We mould plastic housings and assemble circuit boards, and we want a product of our own for outdoor and hobby shops. They ask for a foldable camera quadcopter drone that beginners can carry on a walk.

1. Volume is 100,000 a year. Factory cost is at most 45 US dollars, without the remote.
2. Ready to fly, it weighs under 250 g, the registration limit in our main markets.
3. Folded, with its rotor blades on, it fits a case pocket 145 × 130 × 65 mm. It opens and folds by hand, without tools or loose pieces, and stays open at full thrust.
4. It hovers for 22 minutes on one charge, at 7.4 V and no more than 31 W.
5. The battery changes without tools, can't make contact upside down, and charges through micro USB.
6. It carries only its camera: our 2.7K module, 8.6 mm square with a 7 mm lens barrel. The whole picture stays level while the aircraft tilts up to 25° forward or sideways. In hover the camera can look straight down.
7. It holds its position by satellite outdoors, and by sight of the ground indoors.
8. It works with our 2.4 GHz remote, sends live video over 5 GHz Wi-Fi and records on a microSD card (15 × 11 × 1 mm).
9. Lights show all four corners from below, and one lights the landing spot.
10. An optional obstacle sensor plugs in on top. Its foot is 21 × 19 mm, and its four-pole plug, 2 mm pitch, sits 4 mm behind the foot's middle.
11. It flies in dry weather up to 40 °C.
12. Our presses take moulds with at most two slides. Our assemblers are seasonal, so left and right pieces must be easy to tell apart or fit only one way, and plugs must not be interchangeable.

**Design reasoning**

The pocket, the 250 g and the 22 minutes pull against each other, so I start with energy. Two 1,600 mAh pouch cells in series hold 7.4 V × 1.6 Ah = 11.8 Wh and weigh 60 g. At 31 W, 22 minutes would take 11.4 Wh, nearly the whole pack. I want a fifth left, so hover should take about 26 W. The rated mass is 216 g. My sum of the pieces is nearer 226 g, so I size for that: 0.226 × 9.81 / 4 = 0.55 N a rotor.

**Getting 138 mm rotors into the pocket**

A rigid frame would be cheapest. Four discs side by side in 145 × 130 mm can be about 65 mm across at most. A 138 mm disc lifting 0.55 N needs 2.15 W of ideal power, 8.6 W for four, and I expect about 22 W at the motors and their bridges. Ideal power goes inversely with diameter, so 65 mm rotors would take 22 × 138 / 65 = 47 W. The rigid frame loses, and the arms fold.

The front arms pivot at x ±25, y 25.5 and swing back 118.4°. The rear ones pivot at y -29 and swing forward 115.5°. Both then lie along the same stretch of the body. Side by side at one height they would add at least an arm's width, 10.6 mm, on each side. The folded width with blades is about 117 mm, so that makes 138 mm against 130. I stack them instead, with the front roots' tops 41 mm above the ground and the rear ones' at 17. The 24 mm between them also lets the front and rear discs overlap by about 14 mm in plan, which keeps the motors only 124 mm apart lengthwise.

The high front arms carry landing legs, moulded in one with the arm covers to save pieces. The price is an order of folding: the front legs sweep through the place of the open rear arms, so the rear pair folds first and opens last.

Each blade turns freely on a shoulder screw 5.2 mm from the rotor's axis. Spin pulls it straight, and by hand it lies back along the arm. At 10,300 rpm a 1 g blade with its centre 35 mm out pulls 0.001 × 1,079² × 0.035 = 41 N. The eye has at least 8 mm² beside its bore, so it sees 5 MPa. Even trebled at the bore's edge, that is little against the roughly 100 MPa of moist glass-filled nylon. The 1503 outrunners are bought. I estimate 4.9 mN m in hover against 8 rated, and 11 at full thrust against a 12 peak, so full thrust is for short bursts. That last margin is under a tenth, so the torque has to be measured.

**Folds without a lock**

A latch button in each arm would hold positively, but it takes as many small pieces as a detent, and with nothing to give way an arm that hits a branch is likelier to break. I use a spring detent. The arm turns on a moulded 5.2 mm post. An acetal cam, keyed to the post, is pressed onto ramps in the arm's root by a coil spring under the pivot screw. At either stop the cam stands half way up a ramp, so it keeps pushing the arm home and takes up the play.

The load is 1.25 N × 73 mm = 0.09 N m, or 0.10 with the rotor's gyroscopic moment. With all play taken up the spring gives 39 N on a pad of 3.7 mm radius, 0.14 N m, so the hub stays flat. About 0.16 N m takes the arm over the crest, or 2 N at the motor. A knock can therefore fold an arm. In flight the aircraft then tumbles, and the blades could cut someone where it comes down. So the main board switches off all four rotors once the tilt passes 60°, well beyond the 25° of flight. Air drag then halves their speed in about 3.7 × 10⁻⁶ kg m² × 712 rad/s / 0.0049 N m = 0.54 s, so after a fall from head height they still turn at about half speed. That hazard stays open: before release the bridges, which now let the rotors coast, must brake them, or the blades need guards. The arms are PC-ABS for toughness, and the body's shells are cheaper ABS.

**A level picture**

Cropping in software would save two motors. But levelling a 16:9 picture at 25° of bank leaves 60% of its width, and cropping can't look straight down. So the camera hangs under the nose on two small direct-drive motors, with ±30° of roll and -90° to +30° of pitch. Even if all 11 g of camera and yoke sat 10 mm off the roll axis, that would be 1.1 mN m against 1.5 rated. Four silicone dampers carry the unit. I estimate its natural frequency at 65 Hz against 113 Hz of rotor speed in hover. The nose's skirt rises forward to clear the view.

**Mouldings, boards and wires**

At this volume the structural pieces are injection moulded, mostly with 1.1 mm walls. The hatch needs two slides for its barbs, the gimbal's base and yoke one each, and the other moulds none. Blade screws, 800,000 a year, are cold headed. One lens serves all four arm lights and the landing lamp. Motors, cells, radio and camera modules, connectors and standard screws are bought.

The pack slides in from the tail onto a four-blade plug. The frame holds the plug in a T-slot, so its solder joints don't take the push. The motor board lies above the pack, and the main board and video module lie in the belly. The compass sits in the tip of the nose, about 40 mm from the battery plug, because the motor current disturbs it.

No wire enters the battery bay. Wires from the rear arms run forward under its floor and rise ahead of the pack. At each fold they pass the hub in a ring 3.3 mm wide. Folding winds about 5.7 mm × 2.07 rad = 12 mm of lead round the hub, and a slack loop supplies it. The antennas stand in the front legs.

Arms are built first, then hung on their posts, the front pair on the frame and the rear pair on the belly. With the frame on its back, the gimbal, bay floor and belly go in. Upright again, it takes the motor board, the soldered arm wires and the top shell, then hatch, blades and pack. With the pack out, four screws from below release the top shell. A new arm needs soldering and the belly off, since the front arms' antenna leads also end on the boards there.

**Against the brief**

- Cost: not costed; a priced parts list has to show at most 45 dollars before moulds are ordered. Hand folds, legs in the covers, one lens, one type of rotor motor and speed controllers without rotor sensors serve it.
- Volume: met in the choice of processes; moulds and headed screws suit 100,000 a year.
- Mass: met by calculation, 216 g rated and 226 g by my sum, against 250 g; to be weighed.
- Pocket: met, 130 × 117 × 55 mm with the blades laid back, against 145 × 130 × 65 mm.
- Folding by hand: met, with about 2 N at the motor. Staying open at full thrust: met by calculation. The hub stays flat up to 0.14 N m against 0.10, and turning the arm off its stop takes about 0.13 N m, against 0.011 from the motor's reaction.
- 22 minutes and 31 W: to be tested. At 26 W, 80% of the pack lasts 11.8 × 0.8 / 26 h = 22 minutes, with no margin beyond the last fifth. The supply is 7.4 V.
- Battery: changing it and keeping it upright are met. A fingertip frees the latch, and upside down its foot stops the pack 30 mm before the contacts meet. Charging isn't shown: the pack has a forward window for a micro USB socket, to be used with the pack out, but the socket and a charger from 5 V to 8.4 V aren't in the model yet and must go on the battery board.
- Camera: ranges met, ±30° of roll and 30° up against 25° of tilt, and 90° down. Looking straight down leaves only the few degrees before the hard stop for correction. Steadiness is to be tested.
- Position hold: satellite receiver, compass and downward camera are fitted; to be tested. I expect about 2° of compass error from the hover current.
- Remote, video and card: provided for; radio range to be tested.
- Lights: met at the corners, with one under each arm. The belly has a window for the landing lamp; how well it lights the spot is to be tested.
- Obstacle sensor: met, a 22 × 20 mm well under the hatch with the socket 4 mm behind its middle.
- 40 °C: to be tested, and my main worry. The motor board's bridges carry up to 12 A under a shell with only small vents, and may overheat in still air at near-full current. If they failed in the air the aircraft would drop, so a temperature sensor sits in their midst. From 80 °C the main board allows no climb, and at 90 °C it lands the aircraft, since the ABS posts under the motor board soften not far above that. This may cost some climb on hot days, and whether it lands in time is part of the test. Before release the bridges' losses at 12 A must be worked out, with the temperatures of board and cells in 40 °C air; if these are too high, the shell needs larger vents or the board a heat spreader.
- Slides: met, two at most.
- Mix-ups: met. Arms and blades carry one or two pips, the covers' screw holes fit only their own arm, and the main board's lead sockets have 12, 6, 5 and 4 poles. The gimbal needs only four, but then its plug and the video module's could be swapped, so its fifth pole stays empty. Swapped antennas would do little harm, as each covers both bands. Still, the main board's antenna socket and its plug are smaller than the video module's, which means stocking two kinds of antenna, with a grey lead for the left leg and a blue one for the right.

Pulling the pack is the only full isolation; stopping the motors otherwise relies on the electronics.

The rotor stop and the temperature limits lie in the main board's software, which the model can't show. Please don't release the aircraft for sale before tests show that both work.

design.py (build123d, millimetres) builds the pieces and their assembly, and ends with product, the parts list, where each made piece names the folder of its shop programs. Its other words: bodies: what moves as one, the first standing still; joins: how the copies of a body hold; joints: a tree, each at 0 in the pose drawn; after: joints that move first; holds_by: the pair that keeps a setting, or hand, or load; stops: copies that meet at the end of a range; followers: pushed along until they touch; springs: their two ends; cables: drawn only; order: each copy with the way it comes from, and how far; show: about six seconds of the product at work; comes_out: pulls right out; limbs: a latch, tab or flap that bends as part of its piece; yearly: how many are made in a year; spec: the ratings, loads, sizes and flows of such a product; drives: what moves each axis; tools: tool points with their payload; balances: it walks, flies, swims or balances. Part 1 of 3:

FILE: design.py
"""Folding GPS camera quadcopter, 216 g class. +y is the nose, y = 0 lies midway between the rotors."""

from functools import cache
from math import atan2, cos, degrees, hypot, radians, sin, tan

from build123d import *


# ---- Mouldings and screws
WALL, RIB, DRAFT, LOW_DRAFT, PIN_DRAFT, GAP = 1.1, 0.9, 1.0, 0.6, 0.75, 0.2
PILOT = {1.4: 1.1, 1.7: 1.3, 2: 1.6}  # thread-forming screws: core holes
CLEAR = {1.4: 1.6, 1.6: 1.8, 1.7: 1.9, 2: 2.2}  # clearance holes
BOARD_T = 1.0

# ---- Heights above the floor
FOOT_H = 2
BELLY_TOP, SILL, SEAM, ROOF = 8.3, 7.3, 41.3, 57
DECK = SEAM - WALL
BAY_Z, BAY_HALF = 16.1, 16.65  # battery bay: floor and half width

# ---- Body plan: right halves, corners (x, y, radius) from the tail forward
SIDE, NOSE, LEAN = 19.3, 73, 6
TAIL = [(0, -49.3, 38), (17.9, -44, 6), (SIDE, -20, 60)]
SHOULDER, NOSE_CORNER = (29.9, 22.8, 1.5), (23.2, NOSE, 20.5)
WING = [(15, 5.5), SHOULDER, NOSE_CORNER]
WING_ROOF, WING_CROWN, WING_EDGE = [(0, 48.7), (23, 48.2), (36, 47.7), (50, 46.9), (58, 46.3), (66, 45.3), (75, 43.2)], 225, 1.2
SPINE_ROOF = [(-55, 50), (-41, 53.1), (-30, 54.5), (-15, 55), (5, 54.5), (22, 53.2), (36, 51.4), (50, 49), (58, 47.2), (65, 45.2), (72, 42.6)]
FLANK_LOW = [(0, -55), (11, -53), (20, -46.5), (23.6, -33), (23.9, -10), (20.8, 22), (18.6, 45), (16.4, 70)]  # the spine's bevel at the seam
FLANK_HIGH = [(0, -37.2), (4.5, -36.9), (8.2, -35.3), (11.2, -29.5), (13.4, -10), (13.2, 22), (11.9, 45), (9.7, 70)]  # and at ROOF
SPINE_END, SPINE_BLEND, SHOULDER_ROUND = 68, 3, 1.5
SCOOP_HALF, SCOOP_Y, VENTS, VENT_PITCH, VENT_W, VENT_L = 11.1, 49.8, 9, 2.1, 1.0, 1.5
HATCH_HALF, HATCH_Y, HATCH_R, HATCH_GAP, NAIL_SLOT = 13.7, (-14.6, 22.4), 3, 0.25, (0.6, 8.5)
WELL_HALF, WELL_Y, WELL_Z = 11, (-7, 13), 50.1  # well for the obstacle sensor
HOOK_Y, HOOK_W, HOOK_BARB = 3, 4, 0.5
SOCKET, SOCKET_Y, SOCKET_PITCH = (8.4, 2.4, 6.35), -1, 2
TAB_L, TAB_W, TAB_T, TAB_Y = 15.2, 8.4, 0.15, 3.7
TOP_SCREWS, TOP_SCREW_SUNK = [(3.5, -42.5), (18.5, 39)], (0.9, 0)  # the rear heads lie clear of the pack

# ---- Middle frame
BOW_Y, BOW_HALF, BOW_R = (16, 34), 19.65, 6  # compartment ahead of the battery
SKIRT_Z, SKIRT_RISE = 30.7, ((40, 30.7), (57, 33.9), (75, 39))
LUG_T, LUG_TOP, LUG_EDGE, LUG_BLEND, LUG_BEVEL = 1.6, 22.4, 1.2, 2, ((-38.5, 22.4), (-48, 14.5))
SILL_FROM, TAIL_WALL_Y = -14, -35.5  # the frame sits inside the belly's rim ahead of here; the belly's tail wall
REAR_LUG = [(16, -47.4), (18, -46.7, 3), (33, -30.3, 8), (23.4, -17.7, 4.5), (16, -16.2)]
FRONT_SHELF = [(18.8, BOW_Y[0]), (30, 22.5, 4), (28.6, 34), (24.3, 33.4), (18.3, 30.2)]
REAR_SHELF = [(17.5, -46.5), (31.8, -31.5, 5.5), (26.5, -23.5, 4), (20.3, -21.5), (20.3, -24), (17.8, -33)]
BELLY_SCREWS, LUG_CORE = [(21.2, -38.5), (7, 31.3)], (18.9, -42.3)
WIRE_WINDOW, PLUG_WINDOW, GIMBAL_WINDOW, GIMBAL_SILL = (9.6, 17.7, 22.6, 30.8), (-7, 7, 16.6, 21), (-4.2, 4.2, 27.5, 37), 35.5
GUIDE_Z, RAIL_X, FLOOR_RIBS_Y, FLOOR_RIB_X = 37.2, 4.5, (-16, 12), 17.1  # the pack's guides, and ribs that hold the bay floor down

# ---- Belly and boards
BELLY = [(10, -38, 2), (11.3, -47, 2.5), (18, -47, 4), (18.4, -33, 6), (20.9, -24, 6), (20.9, 35.3, 7.3)]
BELLY_ROUND = [(0, 2.2), (0.8, 0.7), (2.5, 0)]  # (height, inset) of its lower edge
BOARD_Z = 8
MAIN_BOARD, MAIN_HOLES = (-15, 15, -36.5, 3), [(11.8, -33.3), (11.8, -0.2)]
VIDEO_BOARD, VIDEO_HOLES, VIDEO_AERIAL = (-17.5, 17.5, 4.5, 25), [(11.8, 19.8)], (-14.5, 12)
MOTOR_BOARD, MOTOR_HOLES, MOTOR_BOARD_Z = (-15, 15, -24, 26), [(11.8, -20.8), (9.5, 18.5)], 43.8
PAD_X, PHASE_PADS, LIGHT_PADS = 13.4, ((5.6, 8, 10.4), (-12.4, -10, -7.6)), ((13.3, 15), (-17, -15.3))  # wire holes of the front and the rear arms
HARNESS_Y, VIDEO_LEAD_Y, FRONT_SOCKETS_X, AERIAL_AT, SOCKET_Z = -16, -19, (-4, 4.5), (12, -7.5), 1.5
GIMBAL_POLES = ["PITCH", "ROLL", "GND", "+5V", "EMPTY"]  # the gimbal's JST SH socket, from the right; the fifth pole sets its plug apart from the video module's
THERMISTOR, THERMISTOR_AT = (1.6, 0.8, 0.8), (0, -5)  # on the motor board, in the midst of the bridges
FLOW_AT, FLOW, FLOW_LENS = (0, 14), (8, 8, 4), 4.4
LAMP_AT, BUTTON_AT, BUTTON_HALF, BUTTON_Y, BUTTON_GUARD, SWITCH_H, SWITCH_GAP = (0, -5), (0, -27), 3, (-30, -17), 0.8, 1.6, 0.4
BAROMETER_AT, FOAM_D = (-10.6, -6.2), 5
FLOOR_HALF, FLOOR_Y, FENCE_H = 18.1, (-39, 22.6), 2.8
CARD_Y, CARD_W, CARD_Z = 10.7, 12, 6.2  # slot for a microSD card, 11 wide
FEET = [(11.5, -27), (13, 23)]
GPS_Y, GPS = 37.5, (18, 18, 6.4)
COMPASS_Y, COMPASS = 64, (10, 8, 1.8)

# ---- Arms: x along the beam from the pivot, +y the side that is outermost when folded, z = 0 the root's top
PIVOT_X, ARM_HALF, ARM_DEPTH, POD_OFF, POD_R, POD_TOP = 25, 5.3, 7.4, 2.5, 9.5, 0
FRONT = dict(y=25.5, z=41, heading=28, length=73, step=(6.5, 15), fold=118.4)
REAR = dict(y=-29, z=17, heading=-25.5, length=71, step=(7.5, 18.5), fold=115.5)
BEAM_RISE, BEVEL_OUT, BEVEL_IN, BEVEL_SLOPE = 1.9, 2.7, 4.4, 0.8
GROOVES, GROOVE_FROM, GROOVE_PITCH, GROOVE_W, GROOVE_DEPTH = 4, 12.5, 3.5, 0.6, 0.2
DIMPLE_AT, DIMPLE_D = (8.3, -0.5), 1.5
PIP_D, PIP_PITCH, PIP_H, PIP_FROM, PIP_Y = 0.9, 1.5, 0.2, 11.5, 3.7  # arms and blades that belong together: one pip for the letter A, two for B
ARM_BOTTOM = -ARM_DEPTH - WALL
BEAM_WALL, SEAT_Z, SEAT_T, LEADS_R = 1.5, -2.2, 1.8, 5.9
COVER_FROM, COVER_SCREW_Y, COVER_SCREW_X, POD_SCREW, CUP_H, SPIGOT_H = 9.5, -1.2, (19, 14), (3.3, 4.7), 1.2, 0.8
LENS, LENS_DOME, LENS_BACK, LIGHT = (7, 3), 1.2, 24, (8, 4, 1)
LEG_AT, LEG_TOP, LEG_FOOT = ((-3.5, 1), (-5.3, 1.8)), (9.5, 7.5), (5, 4.6)
ANTENNA, ANTENNA_Z = (1.8, 0.6, 20), -33
SLEEVE, SLEEVE_WALL, SLEEVE_AT = (5, 1.4, 3.1), 0.25, (14, 3.05, -5.4)

# ---- Fold hinge
# At both stops the cam stands half way up a ramp, so the spring (39 N there, 50 N on the crest) presses the arm home through all play.
# It holds the hub flat on its pad up to 0.14 N m; full thrust and the rotor's gyroscopic moment tilt it with 0.10 at most.
# Greased; it takes 0.13 N m to leave a stop and 0.16 to reach the crest, 2 N at the motor.
POST_D, POST_FLATS, NECK_D, POST_TOP, HUB_D, HUB_TOP, WIRE_ROOM, FIT = 5.2, (4.4, 4), 4.1, 3.4, 7.4, -6, 7, 0.2
CAM_D, CAM_T, CREST_Z, CAM_LIFT, LOBE_H, LOBE_HALF, RAMP = 8, 2.4, -4.4, 0.3, 0.6, 10, 18
PIVOT_L, PIVOT_HEAD, STEADY_D, STEADY_BORE = 8, (6, 0.7), 8.8, 6.3  # a socket in the shell steadies the screw's head, so the post is held at both ends
SPRING_D, SPRING_WIRE, SPRING_COILS, SPRING_FREE = 6.1, 0.9, 2, 6.9
CAM_Z = CREST_Z + CAM_LIFT
NECK_Z = CREST_Z + CAM_T - 0.1  # the post's shoulder stays under the top of the cam at its lowest, so the spring bears on the cam alone
SPRING_FITTED = POST_TOP - CAM_Z - CAM_T

# ---- Rotor motor, size 1503: z = 0 under its base
BELL_D, MOTOR_H, BASE_D, BASE_T, MOTOR_PCD, SHAFT_D = 18, 10.2, 16.4, 2.3, 10, 2
BELL_BORE, BELL_T, STATOR_D, STATOR_Z, STATOR_H, SLOTS, POLES, TUBE_D = 16.8, 2.7, 14.8, 3.5, 3, 9, 12, 6.2
BEARING, BEARING_Z = (5, 2), (0.6, 5)  # 2 x 5 x 2 ball bearings
BLADE_PIVOT, WINDOW_ANGLE = 5.2, 54
RUN_OUT = 0.5  # relief at the mouth of the bell's M2 holes

# ---- Blade: rows (span, leading edge, trailing edge, their heights, thickness)
BLADE = [(1.5, 2.2, -2.2, 2.3, 1.6, 2.0), (4.5, 3.6, -3.4, 3.1, 1.1, 1.9), (8.5, 5.3, -5.1, 3.9, 0.8, 1.6), (15, 6.6, -7.1, 4.6, 0.7, 1.4), (24, 6.6, -8.6, 4.7, 0.6, 1.2),
         (34, 6.1, -8.7, 4.4, 0.9, 1.1), (44, 5.3, -7.7, 4.0, 1.5, 1.0), (53.5, 4.2, -5.7, 3.6, 2.0, 0.95), (60, 3.2, -3.8, 3.4, 2.3, 0.9), (64, 2.5, -2.5, 3.3, 2.5, 0.9)]
BLADE_CAMBER, TIP_R = 0.04, 1.5
BLADE_WALL, BLADE_NOSE, BLADE_PIPS, BLADE_PIPS_Z = 0.9, 1.5, 6, 1.7
TRAILING_EDGE, BLADE_TAPER = 0.3, 1.2  # the taper to the trailing edge is short, so that the mould fills it
EYE_D, EYE_H, EYE_WEB, EYE_PLAY = 6.2, 3.8, 2.7, 0.15
SHANK_D, THREAD_L, HEAD_D, HEAD_H, CROSS = 3, 2.6, 4.3, 1.3, (2.2, 0.6, 0.9)

# ---- Gimbal and camera
GIMBAL_Z, PITCH_Y, ROLL_Y, PITCH_X = 17.5, 59, 37.6, 13.5
GM_D, GM_H, GM_HOLES, GM_PLATE = 12, 6.5, 3, 1.4
DAMPERS, DAMPER_D, DAMPER_NECK, DAMPER_CAP, DAMPER_WAIST = [(12, 41), (12, 59)], 5, 3, 4.2, 1.6
DAMPER_CONE, TAIL_D, TAIL_L, TAIL_STUB, LEAD_IN = 1.3, 2, 10, 0.4, 0.3  # each cap is drawn through its hole by a tail, which is then snipped off
HANGER_Z, HANGER_T, HANGER_RIM, YOKE_R, YOKE_BEND = 34.8, 1.2, 3.4, 6.3, 3
ROLL_STOP_Z, HORN_L, PEG_R, PEG_D, PEG_ANGLES = 29.2, 12.5, 7.6, 2.2, (129, -69)  # hard stops 4 to 5 degrees beyond the ranges, which spare the leads
DAMPER_H = DECK - HANGER_Z - HANGER_T
CAMERA_HALF, CAMERA_RECESS = 10.5, 7
CAMERA = [(-10, -9, 6), (10, -9, 3), (10, 9, 3), (-10, 9, 6)]  # (y, z) about the pitch axis
CAMERA_SCREW_Y, SENSOR, SENSOR_Y, BARREL_D, BEZEL, GLASS_D = -4.6, 8.6, (1.5, 6.5), 7, (16, 11.5, 1.6), 9
LEAD_Y, LEAD_SLOT = 0.4, (2, 8)  # the camera's lead leaves along the pitch axis, through a slot that passes its plug

# ---- Battery
PACK_HALF, PACK_Y, PACK_Z, PACK_SEAM, PACK_WALL, PACK_PLAY = 16.4, 21, (BAY_Z, 39.2), 31.4, WALL, 0.35
PACK = [(0, -49.1, 38), (PACK_HALF, -44.2, 2), (PACK_HALF, PACK_Y, 1.5)]
CELL, CELL_Y, CELL_Z = (30, 55, 9), -15.2, BAY_Z + PACK_WALL  # flat on the floor, with 2.9 above them (16%) to swell
PACK_BOARD, PACK_BOARD_Y, PACK_BOARD_T = (29.6, 20.1), 15.4, 0.8
BULKHEAD_Y, BACKING_X, BOARD_GRIP, TAB_SLOT = 13.1, 6.8, 0.8, 1.6  # wall between cells and board, with the ribs that back the board
PACK_TONGUES = [((-0.55, -48), (0.55, -48), (0.55, -44.5), (-0.55, -44.5)), *(((x, 18.6), (1.25 * x, 18.6), (1.25 * x, 22), (x, 22)) for x in (13.9, -13.9))]
LATCH_HALF, LATCH_T, LATCH_FOOT, LATCH_Y, LATCH_GAP, LATCH_DROOP = 6, 1.8, 7, (-49.3, -19), 1, 3.5  # a tongue under the pack's floor
LATCH_CATCH, LATCH_BARB, LATCH_SILL, LATCH_HOOK, LATCH_PLAY, LATCH_PEGS, LATCH_PEG_D = -36.7, 1.3, 11.9, 4.5, 0.4, [(3, -15.5)], 2
PLUG_HALF, PLUG_H, PLUG_T, BLADES_X, CONTACT, USB_X = 6.5, 5, 4, (-4.5, -1.5, 1.5, 4.5), (0.6, 4, 3), 10.6
PLUG_GAP, PLUG_EAR, PLUG_PINS_Y, PACK_BOARD_Z = 0.3, (1.4, 2), 18.6, BAY_Z + PACK_WALL
CELL_TABS = [(-9.2, 34.6), (12.7, 23.4), (-10.8, 19.7)]  # (x, z) of plus, middle and minus

# ---- The four corners: side, arm, spin (1 anticlockwise), direction of the first blade pivot, headings of both blades
CORNERS = {"front left": (-1, FRONT, -1, 42, (168, 307)), "front right": (1, FRONT, 1, 63, (128, 332)),
           "rear left": (-1, REAR, 1, 131, (230, 78.5)), "rear right": (1, REAR, -1, -11, (109, 290))}


# ---------------------------------------------------------------- Outlines and drafted features

def slope(angle):
    return tan(radians(angle))


def rect(x0, x1, y0, y1, r=0):
    return [(x0, y0, r), (x1, y0, r), (x1, y1, r), (x0, y1, r)]


def around(x, y, w, h, r=0):
    return rect(x - w / 2, x + w / 2, y - h / 2, y + h / 2, r)


def flip(corners, side):
    return [(side * c[0], *c[1:]) for c in corners]


def whole(half):
    """A symmetric outline, or a symmetric set of points, from its right half."""
    return [*half, *flip([c for c in reversed(half) if c[0]], -1)]


def outline(corners, z=0.0, inset=0.0):
    """A closed wire through corners (x, y, radius) at height z, moved inward by inset."""
    points = [Vector(c[0], c[1], z) for c in corners]
    sense = 1 if sum(a.cross(b).Z for a, b in zip(points, points[1:] + points[:1])) > 0 else -1
    ends = []
    for k, p in enumerate(points):
        a, b = (p - points[k - 1]).normalized(), (points[(k + 1) % len(points)] - p).normalized()
        turn = atan2(a.cross(b).Z, a.dot(b)) * sense
        p += Vector(0, 0, sense).cross(a + b) * (inset / (1 + a.dot(b)))
        r = max(corners[k][2] - (inset if turn > 0 else -inset), 0.2) if any(corners[k][2:]) else 0
        run = r * tan(abs(turn) / 2)
        ends.append((p - a * run, p + (b - a).normalized() * (r / cos(turn / 2) - r), p + b * run) if r else (p, None, p))
    edges = []
    for (start, middle, end), following in zip(ends, ends[1:] + ends[:1]):
        if middle is not None:
            edges.append(Edge.make_three_point_arc(start, middle, end))
        if (following[0] - end).length > 1e-5:
            edges.append(Edge.make_line(end, following[0]))
    return Wire(edges)


def drafted(corners, z0, z1, draft=DRAFT, inset=0.0, at=None):
    """A prism that narrows from z0 to z1; the outline holds at the height at (z0 if left out)."""
    rate = slope(draft) * (1 if z1 > z0 else -1)
    if not draft:
        return Solid.extrude(Face(outline(corners, z0, inset)), (0, 0, z1 - z0))
    return Solid.make_loft([outline(corners, z, inset + (z - (z0 if at is None else at)) * rate) for z in (z0, z1)], ruled=True)


def pad(*sizes, **more):
    add(drafted(*sizes, **more))


def pocket(*sizes, **more):
    add(drafted(*sizes, **more), mode=Mode.SUBTRACT)


def boss(points, z0, z1, d, draft=DRAFT, mode=Mode.ADD):
    """Round posts from z0 to z1, d across at z1."""
    height, base = abs(z1 - z0), (Align.CENTER, Align.CENTER, Align.MIN)
    with Locations(*(Plane((p[0], p[1], z0), x_dir=(1, 0, 0), z_dir=(0, 0, z1 - z0)) for p in points)):
        if draft:
            Cone(d / 2 + height * slope(draft), d / 2, height, align=base, mode=mode)
        else:
            Cylinder(d / 2, height, align=base, mode=mode)


def bore(points, z0, z1, d, draft=0):
    boss(points, z0, z1, d, draft, Mode.SUBTRACT)


def pilot(points, z0, z1, screw):
    """Deep core holes for thread-forming screws, of the nominal size at half their depth."""
    bore(points, z0, z1, PILOT[screw] - abs(z1 - z0) * slope(PIN_DRAFT), PIN_DRAFT)


def lead_in(points, z, way, d):
    """Chamfers the mouths at z of holes that run up (1) or down (-1)."""
    bore(points, z, z + way * LEAD_IN, d, 45)


def pips(x, y, hand):
    """Centres of the marks for the hand, in a row from x."""
    return [(x + k * PIP_PITCH, y) for k in range(1 if hand > 0 else 2)]


def pair(*solids):
    """Features of the right side, and their mirror images."""
    return [*solids, *(s.mirror(Plane.YZ) for s in solids)]


def turned(profile):
    """A solid of revolution about z from (radius, z) points."""
    return Solid.revolve(Face(Wire.make_polygon([(r, 0, z) for r, z in profile])), 360, Axis.Z)


def swept(profile, x0, x1):
    """A prism along x from (y, z) points."""
    return Solid.extrude(Face(Wire.make_polygon([(x0, y, z) for y, z in profile])), (x1 - x0, 0, 0))


def circle_of(r, count, x=0.0, y=0.0):
    return [(x + r * cos(radians(360 * k / count)), y + r * sin(radians(360 * k / count))) for k in range(count)]


def on_arm(arm, x, y):
    """A point of the right arm, open, in the body's plan."""
    a, out = radians(arm["heading"]), 1 if arm is FRONT else -1
    return PIVOT_X + x * cos(a) - out * y * sin(a), arm["y"] + x * sin(a) + out * y * cos(a)


# ---------------------------------------------------------------- Top shell and hatch

@cache
def under_spine(drop):
    """All that lies lower than drop under the spine's roof."""
    top = Edge.make_spline([Vector(-40, y, z - drop) for y, z in SPINE_ROOF])
    a, b = top @ 0, top @ 1
    sides = Wire.make_polygon([b, (-40, b.Y, SEAM - 5), (-40, a.Y, SEAM - 5), a], close=False)
    return Solid.extrude(Face(Wire([top, *sides.edges()])), (80, 0, 0))


def roof_at(y):
    """The point of the spine's roof at y, and its slope in degrees."""
    top = Edge.make_spline([Vector(0, *p) for p in SPINE_ROOF])
    t = min((k / 2000 for k in range(2001)), key=lambda t: abs((top @ t).Y - y))
    return top @ t, degrees(atan2((top % t).Z, (top % t).Y))


def flank(half, z, inset):
    """The outline of the spine's bevel at one height."""
    points = [Vector(x, y, z) for x, y in [*flip(half[:0:-1], -1), *half]]
    ways = [(points[min(k + 1, len(points) - 1)] - points[max(k - 1, 0)]).normalized() for k in range(len(points))]
    points = [p + Vector(-w.Y, w.X) * inset * (1.15 + 0.4 * w.X ** 2) for p, w in zip(points, ways)]
    steps = [hypot(b[0] - a[0], b[1] - a[1]) for a, b in zip(FLANK_LOW, FLANK_LOW[1:])]
    run = [sum(steps[:k]) for k in range(len(half))]
    curve = Edge.make_spline(points, parameters=[-s for s in run[:0:-1]] + run)
    return Wire([curve, Edge.make_line(points[-1], points[0])])


@cache
def canopy(wall):
    """The top shell's outer body, or with a wall the room inside it."""
    low = SEAM - (0.5 if wall else 0)
    arcs = [(y, z - wall, z - wall - 35 ** 2 / (2 * WING_CROWN)) for y, z in WING_ROOF]
    roof = Solid.make_loft([Wire([Edge.make_three_point_arc((-35, y, edge), (0, y, top), (35, y, edge)),
                                  *Wire.make_polygon([(35, y, edge), (35, y, SKIRT_Z), (-35, y, SKIRT_Z), (-35, y, edge)], close=False).edges()]) for y, top, edge in arcs])
    bevel = Solid.make_loft([flank(FLANK_LOW, SEAM - 1, wall), flank(FLANK_HIGH, ROOF, wall)], ruled=True)
    with BuildPart() as wing:
        pad(whole(WING), low, ROOF, LEAN, wall, at=SEAM)
        add(roof, mode=Mode.INTERSECT)
        if not wall:
            fillet([e for e in wing.faces().sort_by(Axis.Z)[-1].edges() if e.center().Y > WING[0][1] + 2], WING_EDGE)
    with BuildPart() as spine:
        pad(whole([*TAIL, (SIDE, SPINE_END)]), low, ROOF, LEAN, wall, at=SEAM)
        add(bevel, mode=Mode.INTERSECT)
        if not wall:
            fillet([e for e in spine.edges().filter_by(GeomType.BSPLINE) if SEAM + 1 < (e @ 0.5).Z < ROOF - 1 and e.center().Y < SHOULDER[1]], SHOULDER_ROUND)
            with BuildPart() as blend:  # the spine grows softly out of the wing
                add([roof, bevel])
                add(drafted(whole([(SIDE + 2.5, 2), (SIDE - 2, SPINE_END)]), SEAM, ROOF - 0.5, 0), mode=Mode.INTERSECT)
                fillet([e for e in blend.edges().filter_by(GeomType.BSPLINE) if SEAM + 1 < (e @ 0.5).Z < ROOF - 1 and abs(e.center().X) < SIDE - 1 and 10 < e.center().Y < 60], SPINE_BLEND)
                add(drafted(whole(WING), SEAM + 1, ROOF, LEAN, WING_EDGE, at=SEAM), mode=Mode.INTERSECT)
        add(under_spine(wall), mode=Mode.INTERSECT)
        pocket(rect(-SCOOP_HALF, SCOOP_HALF, SCOOP_Y, NOSE + 5, 2.5), ROOF, SEAM - 1, 3, -wall, at=47)
        add(wing.part)
    return spine.part


HATCH = rect(-HATCH_HALF, HATCH_HALF, *HATCH_Y, HATCH_R)
WELL = rect(-WELL_HALF, WELL_HALF, *WELL_Y, 1.5)
NAIL_POCKET = rect(WELL_HALF + WALL + 0.2, HATCH_HALF + HATCH_GAP, TAB_Y - NAIL_SLOT[1] / 2, TAB_Y + NAIL_SLOT[1] / 2)  # lets a nail under the hatch
HOOK_X, HOOK_CATCH = WELL_HALF - 0.05, WELL_Z - WALL
FRONT_PIVOTS = whole([(PIVOT_X, FRONT["y"])])


def make_top_shell():
    with BuildPart() as room:
        add(canopy(WALL))
        add(drafted(HATCH, SEAM, ROOF, 0, -HATCH_GAP - WALL) - under_spine(2 * WALL), mode=Mode.SUBTRACT)  # ledge under the hatch
        add(drafted(NAIL_POCKET, SEAM, ROOF, 0, -WALL) - under_spine(3 * WALL), mode=Mode.SUBTRACT)
        pocket(WELL, ROOF, WELL_Z - WALL, inset=-WALL, at=WELL_Z)
        for point, sunk in zip(TOP_SCREWS, TOP_SCREW_SUNK):  # screw bosses
            bore(whole([point]), ROOF, SEAM + sunk, 3.4, DRAFT)
        bore(FRONT_PIVOTS, ROOF, SEAM, STEADY_D, DRAFT)
    with BuildPart() as shell:
        add(canopy(0))
        add(room.part, mode=Mode.SUBTRACT)
        add(drafted(HATCH, SEAM, ROOF, 0, -HATCH_GAP) - under_spine(WALL), mode=Mode.SUBTRACT)  # hatch recess
        add(drafted(NAIL_POCKET, SEAM, ROOF, 0) - under_spine(2 * WALL), mode=Mode.SUBTRACT)
        pocket(WELL, ROOF, WELL_Z, at=WELL_Z)
        for side in (1, -1):  # windows for the hatch's hooks
            pocket(flip(rect(WELL_HALF - 2.4, WELL_HALF, HOOK_Y - HOOK_W / 2 - 0.3, HOOK_Y + HOOK_W / 2 + 0.3), side), WELL_Z, WELL_Z - 2, 0)
        pocket(around(0, SOCKET_Y, SOCKET[0] + 1, SOCKET[1] + 1, 0.5), WELL_Z + 1, WELL_Z - 2, 0)  # the sensor socket reaches up from the motor board
        bore(FRONT_PIVOTS, SEAM, FRONT["z"] + POST_TOP + PIVOT_HEAD[1] + GAP, STEADY_BORE, 2 * DRAFT)
        add([Solid.make_cylinder((STEADY_BORE - 0.6) / 2, ROOF - SEAM, Plane((x, y, SEAM))) & canopy(WALL) for x, y in FRONT_PIVOTS], mode=Mode.SUBTRACT)  # cored up to the roof
        with BuildSketch(Plane.XY.offset(SEAM)):  # vents at the back of the scoop
            with Locations((0, SCOOP_Y + 0.1 + VENT_L / 2)), GridLocations(VENT_PITCH, 0, VENTS, 1):
                Rectangle(VENT_W, VENT_L)
        extrude(amount=ROOF - SEAM, mode=Mode.SUBTRACT)
        for point, sunk, depth in zip(TOP_SCREWS, TOP_SCREW_SUNK, (7.6, 4.5)):
            pilot(whole([point]), SEAM + sunk, SEAM + sunk + depth, 1.7)
    return shell.part


def make_hatch():
    catch = HOOK_CATCH
    with BuildPart() as hatch:
        add(drafted(HATCH, SEAM, ROOF, 0) - under_spine(WALL))
        pocket(around(HATCH_HALF, TAB_Y, 2 * NAIL_SLOT[0], NAIL_SLOT[1], 0.5), SEAM, ROOF, 0)
        with BuildSketch(Plane.XZ.offset(-HOOK_Y)):  # snap hooks; their 45 degree backs let go under a fingernail
            Polygon((HOOK_X - WALL - 0.12, ROOF), (HOOK_X - WALL + 0.05, catch - 2), (HOOK_X - 0.1, catch - 2), (HOOK_X + HOOK_BARB, catch - HOOK_BARB - 0.3),
                    (HOOK_X + HOOK_BARB, catch - HOOK_BARB), (HOOK_X, catch), (HOOK_X, ROOF), align=None)
            mirror(about=Plane.YZ)
        extrude(amount=HOOK_W / 2, both=True)
        add(under_spine(0), mode=Mode.INTERSECT)
    return hatch.part


TAB = [(0, -TAB_W / 2), (TAB_L, -TAB_W / 2, 1.5), (TAB_L, TAB_W / 2, 1.5), (0, TAB_W / 2)]


def make_pull_tab():
    with BuildPart() as tab:
        extrude(Face(outline(TAB)), TAB_T)
    return tab.part


# ---------------------------------------------------------------- Middle frame, belly and bay floor

def hinge_post(arm):
    """Both pivot posts of a pair of arms: a thrust pad, the journal, four flats that key the cam, and the neck inside the spring."""
    foot, neck, top = (arm["z"] + z for z in (ARM_BOTTOM, NECK_Z, POST_TOP))
    with BuildPart() as post:
        add(turned([(0, foot - 0.5), (HUB_D / 2, foot - 0.5), (HUB_D / 2, foot), (POST_D / 2 + 0.03, foot), (POST_D / 2 - 0.04, neck), (NECK_D / 2, neck),
                    (NECK_D / 2 - 0.05, top - 0.3), (NECK_D / 2 - 0.3, top), (0, top)]))
        for side in (1, -1):
            for flat in (rect(side * POST_FLATS[0] / 2, side * 4, -4, 4), rect(-4, 4, side * POST_FLATS[1] / 2, side * 4)):
                pocket(flat, top + 1, arm["z"] + CREST_Z - LOBE_H, LOW_DRAFT, at=arm["z"] + CAM_Z)
    add(pair(Pos(PIVOT_X, arm["y"]) * Rot(0, 0, arm["heading"]) * post.part))
    pilot(whole([(PIVOT_X, arm["y"])]), top, top - PIVOT_L - 0.7, 2)
    bore(whole([(PIVOT_X, arm["y"])]), foot - GAP - LUG_T, top - PIVOT_L - 1.8, 2.2, DRAFT)


STOP_PLAY = 0.1
STOP_Y = on_arm(FRONT, -3, WIRE_ROOM + 0.6)[1]
WAIST = whole([*TAIL, (SIDE, STOP_Y)])
# The wall that stops a front arm stands back beside the hub, where the wires have 3.3 by 2.7 of room
HEAD = whole([on_arm(FRONT, -5, WIRE_ROOM), on_arm(FRONT, 2.4, WIRE_ROOM), on_arm(FRONT, 4.2, ARM_HALF + STOP_PLAY), on_arm(FRONT, 6.9, ARM_HALF + STOP_PLAY), NOSE_CORNER])


def bow(start):
    return whole([(BOW_HALF, start), (BOW_HALF, BOW_Y[1], BOW_R)])


def skirt_edge():
    return Edge.make_three_point_arc(*((-35, y, z) for y, z in SKIRT_RISE))


def skirt_at(y):
    return min((skirt_edge() @ (k / 200) for k in range(201)), key=lambda p: abs(p.Y - y)).Z


def under_skirt():
    """All that lies under the skirt's edge, which rises to clear the camera's view."""
    (y0, z0), _, (y1, z1) = SKIRT_RISE
    sides = Wire.make_polygon([(-35, y1, z1), (-35, y1 + 20, z1), (-35, y1 + 20, z0 - 1), (-35, y0, z0 - 1), (-35, y0, z0)], close=False)
    return Solid.extrude(Face(Wire([skirt_edge(), *sides.edges()])), (70, 0, 0))


def lug_sweep():
    """The room that the right rear arm swings in; its aft face is the open stop."""
    plan = [on_arm(REAR, -3.7, ARM_HALF), on_arm(REAR, 14, ARM_HALF), (38, SILL_FROM - 0.5), (SIDE + 0.4, SILL_FROM - 0.5)]
    return drafted(plan, SILL, REAR["z"] + 0.3, LOW_DRAFT, at=REAR["z"] - ARM_DEPTH)


def bay_mouth():
    return drafted(rect(-BAY_HALF, BAY_HALF, -70, -35), SILL, DECK, LOW_DRAFT, at=DECK)


def hinge_notch(side):
    """The way of a front arm's wires through the side wall."""
    return drafted(flip(rect(WIRE_WINDOW[1] - 2, SIDE + 1, FRONT["y"] - 1.2, FRONT["y"] + 4.5), side), SEAM + 1, SKIRT_Z + LUG_T, at=SKIRT_Z)


def gimbal_notch():
    return drafted(rect(*GIMBAL_WINDOW, 1), SEAM + 1, GIMBAL_SILL)


PLUG_BACK, PLUG_FOOT = PACK_Y + PLUG_T, PACK_SEAM - PLUG_H / 2


def plug_slot():
    """The T-slot that the battery plug slides down. It narrows to the level of the blades, and there takes their push and pull."""
    stem, ear = PLUG_HALF + 0.1, PLUG_BACK - PLUG_EAR[1]
    return drafted(whole([(stem, PACK_Y - 1), (stem, ear), (stem + PLUG_EAR[0], ear), (stem + PLUG_EAR[0], PLUG_BACK)]), SEAM + 1, PLUG_FOOT - 0.5, LOW_DRAFT, -0.03, at=PLUG_FOOT)


def make_frame():
    rear_top, (bevel_top, bevel_foot) = REAR["z"] + 0.3, LUG_BEVEL
    with BuildPart() as lug:  # cap over a rear hinge
        pad(REAR_LUG, BELLY_TOP, LUG_TOP, 2, at=rear_top)
        add(swept([bevel_top, bevel_foot, (bevel_foot[0], ROOF), (bevel_top[0], ROOF)], 0, 40), mode=Mode.SUBTRACT)
        fillet(lug.edges().filter_by(Axis.X).sort_by(Axis.Z)[-1], 2 * LUG_BLEND)
        fillet([e for e in lug.edges().group_by(Axis.Z)[-1] if e.center().X > PIVOT_X], LUG_EDGE)
    with BuildPart() as waist:  # both caps are blended into the side walls
        add([drafted(WAIST, SILL, SEAM, LOW_DRAFT, at=SEAM), *pair(lug.part)])
        fillet([e for e in waist.edges().filter_by(GeomType.LINE).filter_by_position(Axis.Z, LUG_TOP - 0.01, LUG_TOP + 0.01) if abs(e.center().X) < SIDE], LUG_BLEND)
    with BuildPart() as lug_room:
        pad(REAR_LUG, SILL, LUG_TOP - WALL, 2, WALL, at=rear_top)
        add(drafted(rect(SIDE + 0.3, 40, BELLY_SCREWS[0][1] + 2.2, 0), SILL, LUG_TOP, LOW_DRAFT, at=REAR["z"] - ARM_DEPTH), mode=Mode.INTERSECT)
        bore([(PIVOT_X, REAR["y"])], LUG_TOP, rear_top, STEADY_D, DRAFT)
        boss([(PIVOT_X, REAR["y"])], rear_top, LUG_TOP - WALL, STEADY_BORE, 2 * DRAFT)
        add(lug_sweep())
    with BuildPart() as hood:  # the nose's skirt round the camera
        pad(HEAD, SKIRT_Z, SEAM, LOW_DRAFT, at=SEAM)
        pocket(HEAD, SKIRT_Z, DECK, LOW_DRAFT, WALL, at=SEAM)
        add(under_skirt(), mode=Mode.SUBTRACT)
    with BuildPart() as frame:
        pad(bow(BOW_Y[0]), DECK + 0.5, SILL, LOW_DRAFT, at=SKIRT_Z)
        pocket(rect(-30, 30, 0, STOP_Y - 0.1), SKIRT_Z + 1, SEAM, 0)
        add(waist.part - drafted(rect(-30, 30, BOW_Y[0] + 0.5, 40), SILL, SKIRT_Z + 0.5, 0))
        add(hood.part)
        add(pair(drafted(FRONT_SHELF, SKIRT_Z, SKIRT_Z + LUG_T, 0)))
        pocket(rect(-30, 30, -55, SILL_FROM), SILL, BELLY_TOP, 0)
        add(pair(lug_room.part), mode=Mode.SUBTRACT)
        pocket(whole([*TAIL, (SIDE, BOW_Y[0] + 0.1)]), SILL, DECK, LOW_DRAFT, WALL, at=SEAM)  # battery bay
        add([bay_mouth(), drafted(bow(BOW_Y[0] - 4), SILL, DECK, LOW_DRAFT, WALL + 0.25)], mode=Mode.SUBTRACT)
        guide = drafted([(BAY_HALF, -42), (BAY_HALF + 0.7, -42), (SIDE - 0.6, TAIL[2][1]), (SIDE - 0.6, PACK_Y + 0.5), (BAY_HALF, PACK_Y + 0.5)], DECK + 0.2, GUIDE_Z, LOW_DRAFT, at=DECK)  # unbroken from the mouth to the stop
        ribs = [drafted(rect(FLOOR_RIB_X, SIDE - 0.6, y - RIB / 2, y + RIB / 2), DECK + 0.2, BAY_Z, LOW_DRAFT, at=BAY_Z) for y in FLOOR_RIBS_Y]
        stop = drafted(rect(PACK_HALF - 2.5, SIDE - 0.4, PACK_Y, PACK_Y + 1.2), DECK + 0.2, PACK_SEAM - 2, LOW_DRAFT, at=PACK_SEAM)
        add(pair(guide, *ribs, stop, drafted(around(RAIL_X, -12, RIB, 54), DECK, PACK_Z[1] + PACK_PLAY, 0)))
        holder = PLUG_HALF + PLUG_EAR[0] + 1.4
        pad(rect(-holder, holder, PACK_Y + PLUG_GAP, PLUG_BACK + 1.4, 0.5), DECK, PLUG_FOOT, LOW_DRAFT)
        boss(whole(TOP_SCREWS[:1]), SEAM, SEAM + TOP_SCREW_SUNK[0], 5.6, 0)
        bore(whole(TOP_SCREWS[:1]), DECK, DECK + TOP_SCREW_SUNK[0], 3.6)
        hinge_post(FRONT)
        boss(whole(BELLY_SCREWS[1:]), DECK, SILL, 4.1, PIN_DRAFT)
        boss(whole(MOTOR_HOLES), SEAM, MOTOR_BOARD_Z, 3.6)
        rear_way = drafted(rect(BAY_HALF - 1, SIDE + 1.5, REAR["y"] - 5.5, REAR["y"] + 1), SILL, BELLY_TOP + 4.5)
        add([*pair(drafted(rect(*WIRE_WINDOW, 1), SEAM, DECK, 0), hinge_notch(1), rear_way), gimbal_notch(), plug_slot(),  # ways for wires, plug and card
             drafted(rect(*PLUG_WINDOW, 0.5), SEAM, DECK, 0), drafted(around(SIDE, CARD_Y, 4, CARD_W), SILL, BELLY_TOP, 0)], mode=Mode.SUBTRACT)
        bore(whole(BELLY_SCREWS[1:]), SEAM, SILL + 9, 2.2, PIN_DRAFT)
        pilot(whole(BELLY_SCREWS), SILL, SILL + 7.5, 2)
        bore(whole([LUG_CORE]), SILL, REAR["z"] - 0.5, 2, DRAFT)
        bore(whole(MOTOR_HOLES), MOTOR_BOARD_Z, DECK, PILOT[1.7])
        bore(whole(TOP_SCREWS), DECK, SEAM + WALL, CLEAR[1.7])
        bore(whole(DAMPERS), DECK, SEAM, DAMPER_NECK)
        lead_in(whole(DAMPERS), DECK, 1, DAMPER_NECK)
        add([(drafted(plan, SEAM, SEAM + RIB, 0, WALL + GAP) - drafted(plan, SEAM, SEAM + RIB, 0, WALL + GAP + RIB)) & drafted(keep, SEAM - 1, ROOF, 0)  # lips that locate the top shell
             for plan, keep in ((WAIST, rect(-30, 30, -55, -23)), (WAIST, rect(-30, 30, -12, 8)), (whole(WING), rect(-35, 35, 43, 80)))])
    return frame.part


def tub(wall, top):
    """The belly's outer body, or with a wall the room inside it."""
    rows = [(FOOT_H + h + wall * k, inset + wall * (1 - 0.6 * k) + 0.07) for (h, inset), k in zip(BELLY_ROUND, (1, 0.7, 0))]
    rows.append((top, wall - (top - BELLY_TOP) * slope(DRAFT)))
    return Solid.make_loft([outline(whole(BELLY), z, inset) for z, inset in rows], ruled=True)


BOARD_SCREWS = whole(MAIN_HOLES + VIDEO_HOLES)
BELLY_FLOOR = FOOT_H + WALL


def button_plan(grow, root):
    tip, half = BUTTON_Y[0] - grow, BUTTON_HALF + grow
    return Face(outline([(-half, root), (-half, tip, 1.5 + grow), (half, tip, 1.5 + grow), (half, root)]))


def latch_notch():
    """The battery's latch passes over the belly's tail wall, and its barb drops in behind."""
    return drafted(rect(-LATCH_HALF - LATCH_PLAY, LATCH_HALF + LATCH_PLAY, BELLY[0][1] - 2, TAIL_WALL_Y), BAY_Z, LATCH_SILL, at=LATCH_SILL)


def make_belly():
    with BuildPart() as belly:
        add(tub(0, BAY_Z - WALL))
        pocket([(-30, -55), (-BAY_HALF, -55), (-BAY_HALF, TAIL_WALL_Y), (BAY_HALF, TAIL_WALL_Y), (BAY_HALF, -55), (30, -55), (30, 40), (-30, 40)], BAY_Z, BELLY_TOP, at=BELLY_TOP)
        for side in (1, -1):
            pad(flip(REAR_SHELF, side), BELLY_TOP, BELLY_TOP - LUG_T, 0)
        add([tub(WALL, BAY_Z), latch_notch()], mode=Mode.SUBTRACT)
        hinge_post(REAR)
        boss(BOARD_SCREWS, BELLY_FLOOR - 0.2, BOARD_Z, 3.6)
        pilot(BOARD_SCREWS, BOARD_Z, BELLY_FLOOR, 1.7)
        boss(whole(BELLY_SCREWS[1:]), BELLY_FLOOR - 0.2, SILL, 6.2)
        bore(whole(BELLY_SCREWS[1:]), FOOT_H, BELLY_TOP - LUG_T - 0.5, 4.2, DRAFT)
        bore(whole(BELLY_SCREWS), BELLY_TOP, FOOT_H + 3, CLEAR[2])
        pad(around(*FLOW_AT, FLOW[0] + 2, FLOW[1] + 2, 1), BELLY_FLOOR, BELLY_FLOOR + 2, 0)  # seat of the optical-flow camera
        pocket(around(*FLOW_AT, FLOW[0] + GAP, FLOW[1] + GAP), BELLY_FLOOR, BELLY_FLOOR + 2, 0)
        bore([FLOW_AT], FOOT_H, BELLY_FLOOR, FLOW_LENS + 0.6)
        pocket(around(SIDE + 1, CARD_Y, 4, CARD_W), BELLY_TOP, CARD_Z, 0)
        with BuildSketch(Plane.XY.offset(FOOT_H)):
            add(button_plan(1, BUTTON_Y[1]))  # the power button is a tongue of the floor; with its switch it takes a good 3 N
            add(button_plan(0, BUTTON_Y[1] + 1), mode=Mode.SUBTRACT)
            with Locations(LAMP_AT):
                SlotOverall(LENS[0] + GAP, LENS[1] + GAP)
            with Locations(*whole([(11, -17), (11, -8), (11, 11)])), GridLocations(2.6, 0, 4, 1):  # vents
                SlotOverall(6.5, 1.2, rotation=90)
        extrude(amount=WALL, mode=Mode.SUBTRACT)
        boss([BUTTON_AT], BELLY_FLOOR, BOARD_Z - SWITCH_H - SWITCH_GAP, 1.8)
        boss([BUTTON_AT], FOOT_H, FOOT_H - 0.3, 4.4, 30)
        with BuildSketch(Plane.XY.offset(FOOT_H)):  # a rim stands 0.5 over the button, so that a holding hand doesn't press it
            add(button_plan(1.3 + WALL, BUTTON_Y[1] - 3))
            add(button_plan(1.3, BUTTON_Y[1]), mode=Mode.SUBTRACT)
        extrude(amount=-BUTTON_GUARD)
    return belly.part


def make_bay_floor():
    """It lies in the frame, against the ends of four ribs; as the belly closes, its legs come to stand on the boards, round the screws' heads."""
    seat, under, (tail, front), (rear_rib, front_rib) = BOARD_Z + BOARD_T, BAY_Z - WALL, FLOOR_Y, FLOOR_RIBS_Y
    way, way_end = LATCH_HALF + LATCH_PLAY, LATCH_Y[1] + LATCH_FOOT + 1
    with BuildPart() as floor:
        pad(whole([(BELLY[0][0], tail, 1), BELLY[1], (PACK_HALF, BELLY[1][1], 2), (PACK_HALF, TAIL_WALL_Y), (PACK_HALF + 0.9, TAIL_WALL_Y + 1), (FLOOR_HALF, TAIL[2][1]),
                   (FLOOR_HALF, front_rib + 2), (FLOOR_HALF - GAP, front_rib + 3), (FLOOR_HALF - GAP, front, 2)]), under, BAY_Z, 0)
        pad(rect(-way - RIB, way + RIB, LATCH_CATCH, way_end + RIB, 1), under, under - FENCE_H, LOW_DRAFT, at=under - FENCE_H)  # a fence keeps the wires out of the latch's way
        pocket(rect(-way, way, tail - 2, way_end, 0.5), BAY_Z, seat, LOW_DRAFT, at=under - FENCE_H)
        add(pair(drafted(rect(FLOOR_RIB_X, FLOOR_HALF, rear_rib + RIB / 2 + GAP, front_rib - RIB / 2 - GAP), BAY_Z, BAY_Z + WALL, 0)))  # kerbs that fit between the frame's ribs
        boss(BOARD_SCREWS, under, seat, 5.4)
        bore(BOARD_SCREWS, BAY_Z, seat, 3.6, DRAFT)
        with BuildSketch(Plane.XY.offset(BAY_Z)):
            with Locations((0, 5.5)), GridLocations(6, 14, 3, 2):  # vents
                SlotOverall(11, 3, rotation=90)
        extrude(amount=-WALL, mode=Mode.SUBTRACT)
    return floor.part


# ---------------------------------------------------------------- Arms

def beam_top(arm, x):
    return BEAM_RISE + (POD_TOP - 0.05 - BEAM_RISE) * x / (arm["length"] - POD_R + 2)


def beam_roof(arm, wall=0.0):
    """All that lies under the beam's top and its two bevels."""
    def section(x):
        top, near = beam_top(arm, x) - wall, wall * 0.35
        return Wire.make_polygon([(x, -BEVEL_IN + near, top), (x, BEVEL_OUT - near, top), (x, BEVEL_OUT - near + 15, top - 15 * BEVEL_SLOPE), (x, -BEVEL_IN + near - 15, top - 15 * BEVEL_SLOPE)])
    return Solid.make_loft([section(-10), section(arm["length"])], ruled=True)


def arm_plan(arm, start=-ARM_HALF, r=ARM_HALF):
    length = arm["length"]
    return [(start, -ARM_HALF, r), (length - 8, -ARM_HALF, 12), (length - 1, -6.6), (length - 5.5, 9.9), (length - 11.5, ARM_HALF, 6), (start, ARM_HALF, r)]


def root_flat(arm):
    outer, inner = arm["step"]
    return [(-12, -2 * ARM_HALF), (inner + (inner - outer) / 2, -2 * ARM_HALF), (outer - (inner - outer) / 2, 2 * ARM_HALF), (-12, 2 * ARM_HALF)]

def cover_screws(arm):
    return [(COVER_SCREW_X[0], COVER_SCREW_Y), (arm["length"] - COVER_SCREW_X[1], COVER_SCREW_Y), (arm["length"] + POD_SCREW[0], POD_OFF + POD_SCREW[1])]


def motor_screws(arm):
    return circle_of(MOTOR_PCD / 2, 3, arm["length"], POD_OFF)


def lobes(z, r, heading, half):
    """Two opposite sectors under z with helical flanks: the cam's lobes, or the notches that they run in. half is the half angle at the tip."""
    def wedge(angle, level):
        rays = [(1.5, -angle), (2 * r, -angle), (2 * r, 0), (2 * r, angle), (1.5, angle)]
        return Wire.make_polygon([(reach * cos(radians(a)), reach * sin(radians(a)), level) for reach, a in rays])
    sector = Solid.make_loft([wedge(half, z - LOBE_H), wedge(half + RAMP, z)], ruled=True) & Solid.make_cylinder(r, 3, Plane((0, 0, z - 2)))
    return [Rot(0, 0, heading + turn) * sector for turn in (0, 180)]


def make_arm(arm, hand):
    length, pod, inner = arm["length"], [(arm["length"], POD_OFF)], ARM_HALF - BEAM_WALL
    notch_half, journal = LOBE_HALF + 90 - RAMP * CAM_LIFT / LOBE_H - arm["fold"] / 2, (POST_D + FIT) / 2
    with BuildPart() as channel:
        pad(rect(ARM_HALF + 0.1, length - POD_R, -inner, inner), -ARM_DEPTH, BEAM_RISE)
        add(beam_roof(arm, BEAM_WALL), mode=Mode.INTERSECT)
        pocket(root_flat(arm), 3, -BEAM_WALL, 45, -0.5, at=-BEAM_WALL)
        pad(rect(length - POD_R - 1, length, -inner + 0.05, inner - 0.05), -ARM_DEPTH, SEAT_Z - SEAT_T)
        boss(pod, -ARM_DEPTH, SEAT_Z - SEAT_T, 2 * (POD_R - WALL - 0.08))
        bore(cover_screws(arm), 3, -ARM_DEPTH + CUP_H, 3.1, DRAFT)
        for x, y in cover_screws(arm)[:2]:  # ribs that tie the bosses to the wall
            pocket(rect(x - 0.55, x + 0.55, -ARM_HALF, y), 3, -ARM_DEPTH + CUP_H + 0.5, LOW_DRAFT)
    with BuildPart() as part:
        pad(arm_plan(arm), -ARM_DEPTH, BEAM_RISE + 1)
        add(beam_roof(arm), mode=Mode.INTERSECT)
        pocket(root_flat(arm), 3, 0, 45, at=0)
        boss(pod, -ARM_DEPTH, POD_TOP, 2 * (POD_R - (ARM_DEPTH + POD_TOP) * slope(DRAFT)))
        add(channel.part, mode=Mode.SUBTRACT)
        bore(pod, POD_TOP + 1, SEAT_Z, BASE_D + GAP, DRAFT)  # motor seat
        bore(motor_screws(arm), SEAT_Z, SEAT_Z - SEAT_T, CLEAR[1.6])
        bore(pod, SEAT_Z, SEAT_Z - SEAT_T, 4.5)
        pocket(rect(length - 7.8, length - 4, POD_OFF - 1.7, POD_OFF + 1.7, 1), SEAT_Z, SEAT_Z - SEAT_T, 0)  # motor leads
        bore([(0, 0)], -ARM_DEPTH, HUB_TOP, 2 * WIRE_ROOM)  # the wires pass beside the hub
        boss([(0, 0)], HUB_TOP, ARM_BOTTOM, HUB_D)
        bore([(0, 0)], 0, CREST_Z, CAM_D + 0.25, LOW_DRAFT)
        add(lobes(CREST_Z, CAM_D / 2 + 0.1, arm["fold"] / 2, notch_half), mode=Mode.SUBTRACT)
        add(turned([(0, CREST_Z), (journal, CREST_Z), (journal, CREST_Z - LOBE_H - GAP), (journal + 0.03, ARM_BOTTOM + 0.2), (journal + 0.2, ARM_BOTTOM), (0, ARM_BOTTOM)]), mode=Mode.SUBTRACT)
        bore(cover_screws(arm), -ARM_DEPTH, -1.6, PILOT[1.4])
        bore([DIMPLE_AT], 1, -0.25, DIMPLE_D)
        for k in range(GROOVES):
            x = length - GROOVE_FROM - k * GROOVE_PITCH
            pocket([(x + dx + 0.15 * y, y) for dx, y in rect_points(GROOVE_W, -BEVEL_IN + 0.6, BEVEL_OUT - 0.4)], 3, beam_top(arm, x) - GROOVE_DEPTH, 0)
        for x, y in pips(length - PIP_FROM - PIP_PITCH, PIP_Y, hand):
            bevel = beam_top(arm, x) - (y - BEVEL_OUT) * BEVEL_SLOPE
            boss([(x, y)], bevel - 0.6, bevel + PIP_H, PIP_D, 0)
        if hand < 0:
            mirror(about=Plane.XZ, mode=Mode.REPLACE)
    return part.part


def rect_points(w, y0, y1):
    return [c[:2] for c in rect(-w / 2, w / 2, y0, y1)]


def leg_section(z, inset=0.0):
    """The landing leg's outline at z under the front arm's root."""
    t = (z - ARM_BOTTOM) / (-FRONT["z"] - ARM_BOTTOM)
    x, y, w, h = (a + (b - a) * t for a, b in zip((*LEG_AT[0], *LEG_TOP), (*LEG_AT[1], *LEG_FOOT)))
    return around(FRONT["length"] + x, POD_OFF + y, w - 2 * inset, h - 2 * inset, 1.5 - inset)


def make_arm_cover(arm, hand):
    length, pod, top = arm["length"], [(arm["length"], POD_OFF)], -ARM_DEPTH
    with BuildPart() as cover:
        pad(arm_plan(arm, COVER_FROM, 0), top, ARM_BOTTOM, 12)
        boss(pod, top, ARM_BOTTOM, 2 * (POD_R - WALL * slope(12)), 12)
        boss(pod, top, top + SPIGOT_H, 2 * (POD_R - WALL - 0.12), 0)  # locates it in the pod, and spreads the leg's load to two screws
        pad(around(length - COVER_SCREW_X[1] + 4, COVER_SCREW_Y, 8, 4.4), top, top + SPIGOT_H, 0)
        boss(cover_screws(arm), top, top + CUP_H, 4.9)
        bore(cover_screws(arm), ARM_BOTTOM, top + CUP_H - 1, 3)
        bore(cover_screws(arm), ARM_BOTTOM, 0, CLEAR[1.4])
        with BuildSketch(Plane.XY.offset(top)):
            with Locations((length - LENS_BACK, COVER_SCREW_Y)):
                SlotOverall(LENS[0] + GAP, LENS[1] + GAP)
        extrude(amount=-WALL, mode=Mode.SUBTRACT)
        if arm is FRONT:
            loft([Face(outline(leg_section(z), z)) for z in (ARM_BOTTOM, -FRONT["z"])], ruled=True)
            fillet(cover.edges().group_by(Axis.Z)[0], 0.8)
            loft([Face(outline(leg_section(z, WALL), z)) for z in (top + SPIGOT_H, 2 - FRONT["z"])], ruled=True, mode=Mode.SUBTRACT)
        if hand < 0:
            mirror(about=Plane.XZ, mode=Mode.REPLACE)
    return cover.part


def make_front_left_arm():
    return make_arm(FRONT, -1)


def make_front_right_arm():
    return make_arm(FRONT, 1)


def make_rear_left_arm():
    return make_arm(REAR, 1)


def make_rear_right_arm():
    return make_arm(REAR, -1)


def make_front_left_cover():
    return make_arm_cover(FRONT, -1)


def make_front_right_cover():
    return make_arm_cover(FRONT, 1)


def make_rear_left_cover():
    return make_arm_cover(REAR, 1)


def make_rear_right_cover():
    return make_arm_cover(REAR, -1)


def make_detent_cam():
    with BuildPart() as cam:
        boss([(0, 0)], 0, CAM_T, CAM_D, 0)
        add(lobes(0, CAM_D / 2 - 0.1, 90, LOBE_HALF))
        with BuildSketch(Plane.XY.offset(-LOBE_H)):
            Circle((POST_D + FIT) / 2)
            Rectangle(POST_FLATS[0] + FIT, POST_FLATS[1] + FIT, mode=Mode.INTERSECT)
        extrude(amount=LOBE_H + CAM_T, mode=Mode.SUBTRACT)
    return cam.part


def make_detent_spring():
    with BuildPart() as spring:
        boss([(0, 0)], 0, SPRING_FITTED, SPRING_D, 0)
        Hole(SPRING_D / 2 - SPRING_WIRE)
    return spring.part


def make_lens():
    with BuildPart() as lens:
        with BuildSketch():
            SlotOverall(*LENS)
        extrude(amount=-WALL - LENS_DOME / 2)
        fillet(lens.edges().group_by(Axis.Z)[0], LENS_DOME)
        pad(around(0, 0, LENS[0] + 2, LENS[1] + 2, 1), 0, 1, 0)
    return lens.part


# ---------------------------------------------------------------- Blades

def camber_line(row, t):
    """The point of a blade's mean line at t, from the leading edge (0) to the trailing edge (1)."""
    x, lead, trail, z_lead, z_trail, _ = row
    return Vector(x, lead + (trail - lead) * t, z_lead + (z_trail - z_lead) * t + 4 * BLADE_CAMBER * (lead - trail) * t * (1 - t))


def aerofoil(row):
    """A cambered section with an elliptic nose and a thin trailing edge, thickest at a third of the chord."""
    chord = row[1] - row[2]
    nose, blend, taper = BLADE_NOSE / chord, 1 - 1.3 * BLADE_TAPER / chord, 1 - BLADE_TAPER / chord

    def skin(way, t, edge=BLADE_WALL):
        return camber_line(row, t) + Vector(0, 0, way * (edge + (row[5] - BLADE_WALL) * 2.6 * t ** 0.5 * (1 - t)) / 2)

    curves = [Edge.make_line(skin(1, 1, TRAILING_EDGE), skin(-1, 1, TRAILING_EDGE))]
    for way in (1, -1):
        body = Edge.make_spline([skin(way, nose + (blend - nose) * k / 4) for k in range(5)], parameters=[0, 1, 2, 3, 4])
        knee = body @ 1 + (body % 1) * (taper - blend) * chord
        curves += [body, Edge.make_bezier(skin(way, 0, 0), skin(way, 0, 0.55 * row[5]), body @ 0 - (body % 0) * 0.55 * BLADE_NOSE, body @ 0),
                   Edge.make_bezier(body @ 1, knee, knee, skin(way, 1, TRAILING_EDGE))]
    return Face(Wire(curves))


def make_blade(spin):
    tip, lead, trail = BLADE[-1][:3]
    with BuildPart() as blade:
        loft([aerofoil(row) for row in BLADE])
        add(drafted([(0, -15), (tip - 12, -15), (tip - 0.1, trail + 0.4, TIP_R), (tip - 0.1, lead - 0.4, TIP_R), (tip - 12, 15), (0, 15)], -1, 8, 0), mode=Mode.INTERSECT)
        add(turned([(0, 0), (EYE_D / 2 - 0.04, 0), (EYE_D / 2, EYE_H / 2), (EYE_D / 2 - 0.04, EYE_H), (0, EYE_H)]))
        boss(pips(BLADE_PIPS, 0, spin), BLADE_PIPS_Z + 1, BLADE_PIPS_Z - PIP_H, PIP_D, 0)  # under the root
        with Locations((0, 0, EYE_H)):
            CounterBoreHole((SHANK_D + EYE_PLAY) / 2, HEAD_D / 2 + 0.1, EYE_H - EYE_WEB)
        if spin < 0:
            mirror(about=Plane.XZ, mode=Mode.REPLACE)
    return blade.part


def make_blade_a():
    return make_blade(1)


def make_blade_b():
    return make_blade(-1)


def cross(size, w):
    a, b = size / 2, w / 2
    return [(a, -b), (a, b), (b, b), (b, a), (-b, a), (-b, b), (-a, b), (-a, -b), (-b, -b), (-b, -a), (b, -a), (b, -b)]


SHANK_L = EYE_WEB + EYE_PLAY
BLADE_SCREW = [(0, -THREAD_L), (0.8, -THREAD_L), (1, 0.2 - THREAD_L), (1, 0), (SHANK_D / 2, 0), (SHANK_D / 2, SHANK_L), (HEAD_D / 2, SHANK_L),
               (HEAD_D / 2, SHANK_L + HEAD_H - 0.3), (HEAD_D / 2 - 0.3, SHANK_L + HEAD_H), (0, SHANK_L + HEAD_H)]


def make_blade_screw():
    """M2 shoulder screw; z = 0 is the shoulder, which bears on the bell."""
    with BuildPart() as screw:
        with BuildSketch(Plane.XZ):
            Polygon(*BLADE_SCREW, align=None)
        revolve(axis=Axis.Z)
        pocket(cross(*CROSS[:2]), SHANK_L + HEAD_H, SHANK_L + HEAD_H - CROSS[2], 0)
    return screw.part


# ---------------------------------------------------------------- Gimbal and camera

ROLL_PLANE = Plane((0, ROLL_Y, GIMBAL_Z), x_dir=(1, 0, 0), z_dir=(0, 1, 0))  # the roll motor's base
PITCH_PLANE = Plane((PITCH_X, PITCH_Y, GIMBAL_Z), x_dir=(0, 0, 1), z_dir=(-1, 0, 0))  # the pitch motor's base
GM_SCREWS = [(GM_HOLES, 0), (-GM_HOLES, 0)]
YOKE_Y = ROLL_Y + GM_H


def motor_seat(plane):
    """A square seat for a gimbal motor on a drafted arm, with its two screw holes."""
    add(plane * Solid.make_cylinder(GM_D / 2 - 0.5, 0.8, Plane((0, 0, -0.8))))
    add([plane * Solid.make_cylinder(CLEAR[1.6] / 2, 4, Plane((x, y, -3))) for x, y in GM_SCREWS], mode=Mode.SUBTRACT)
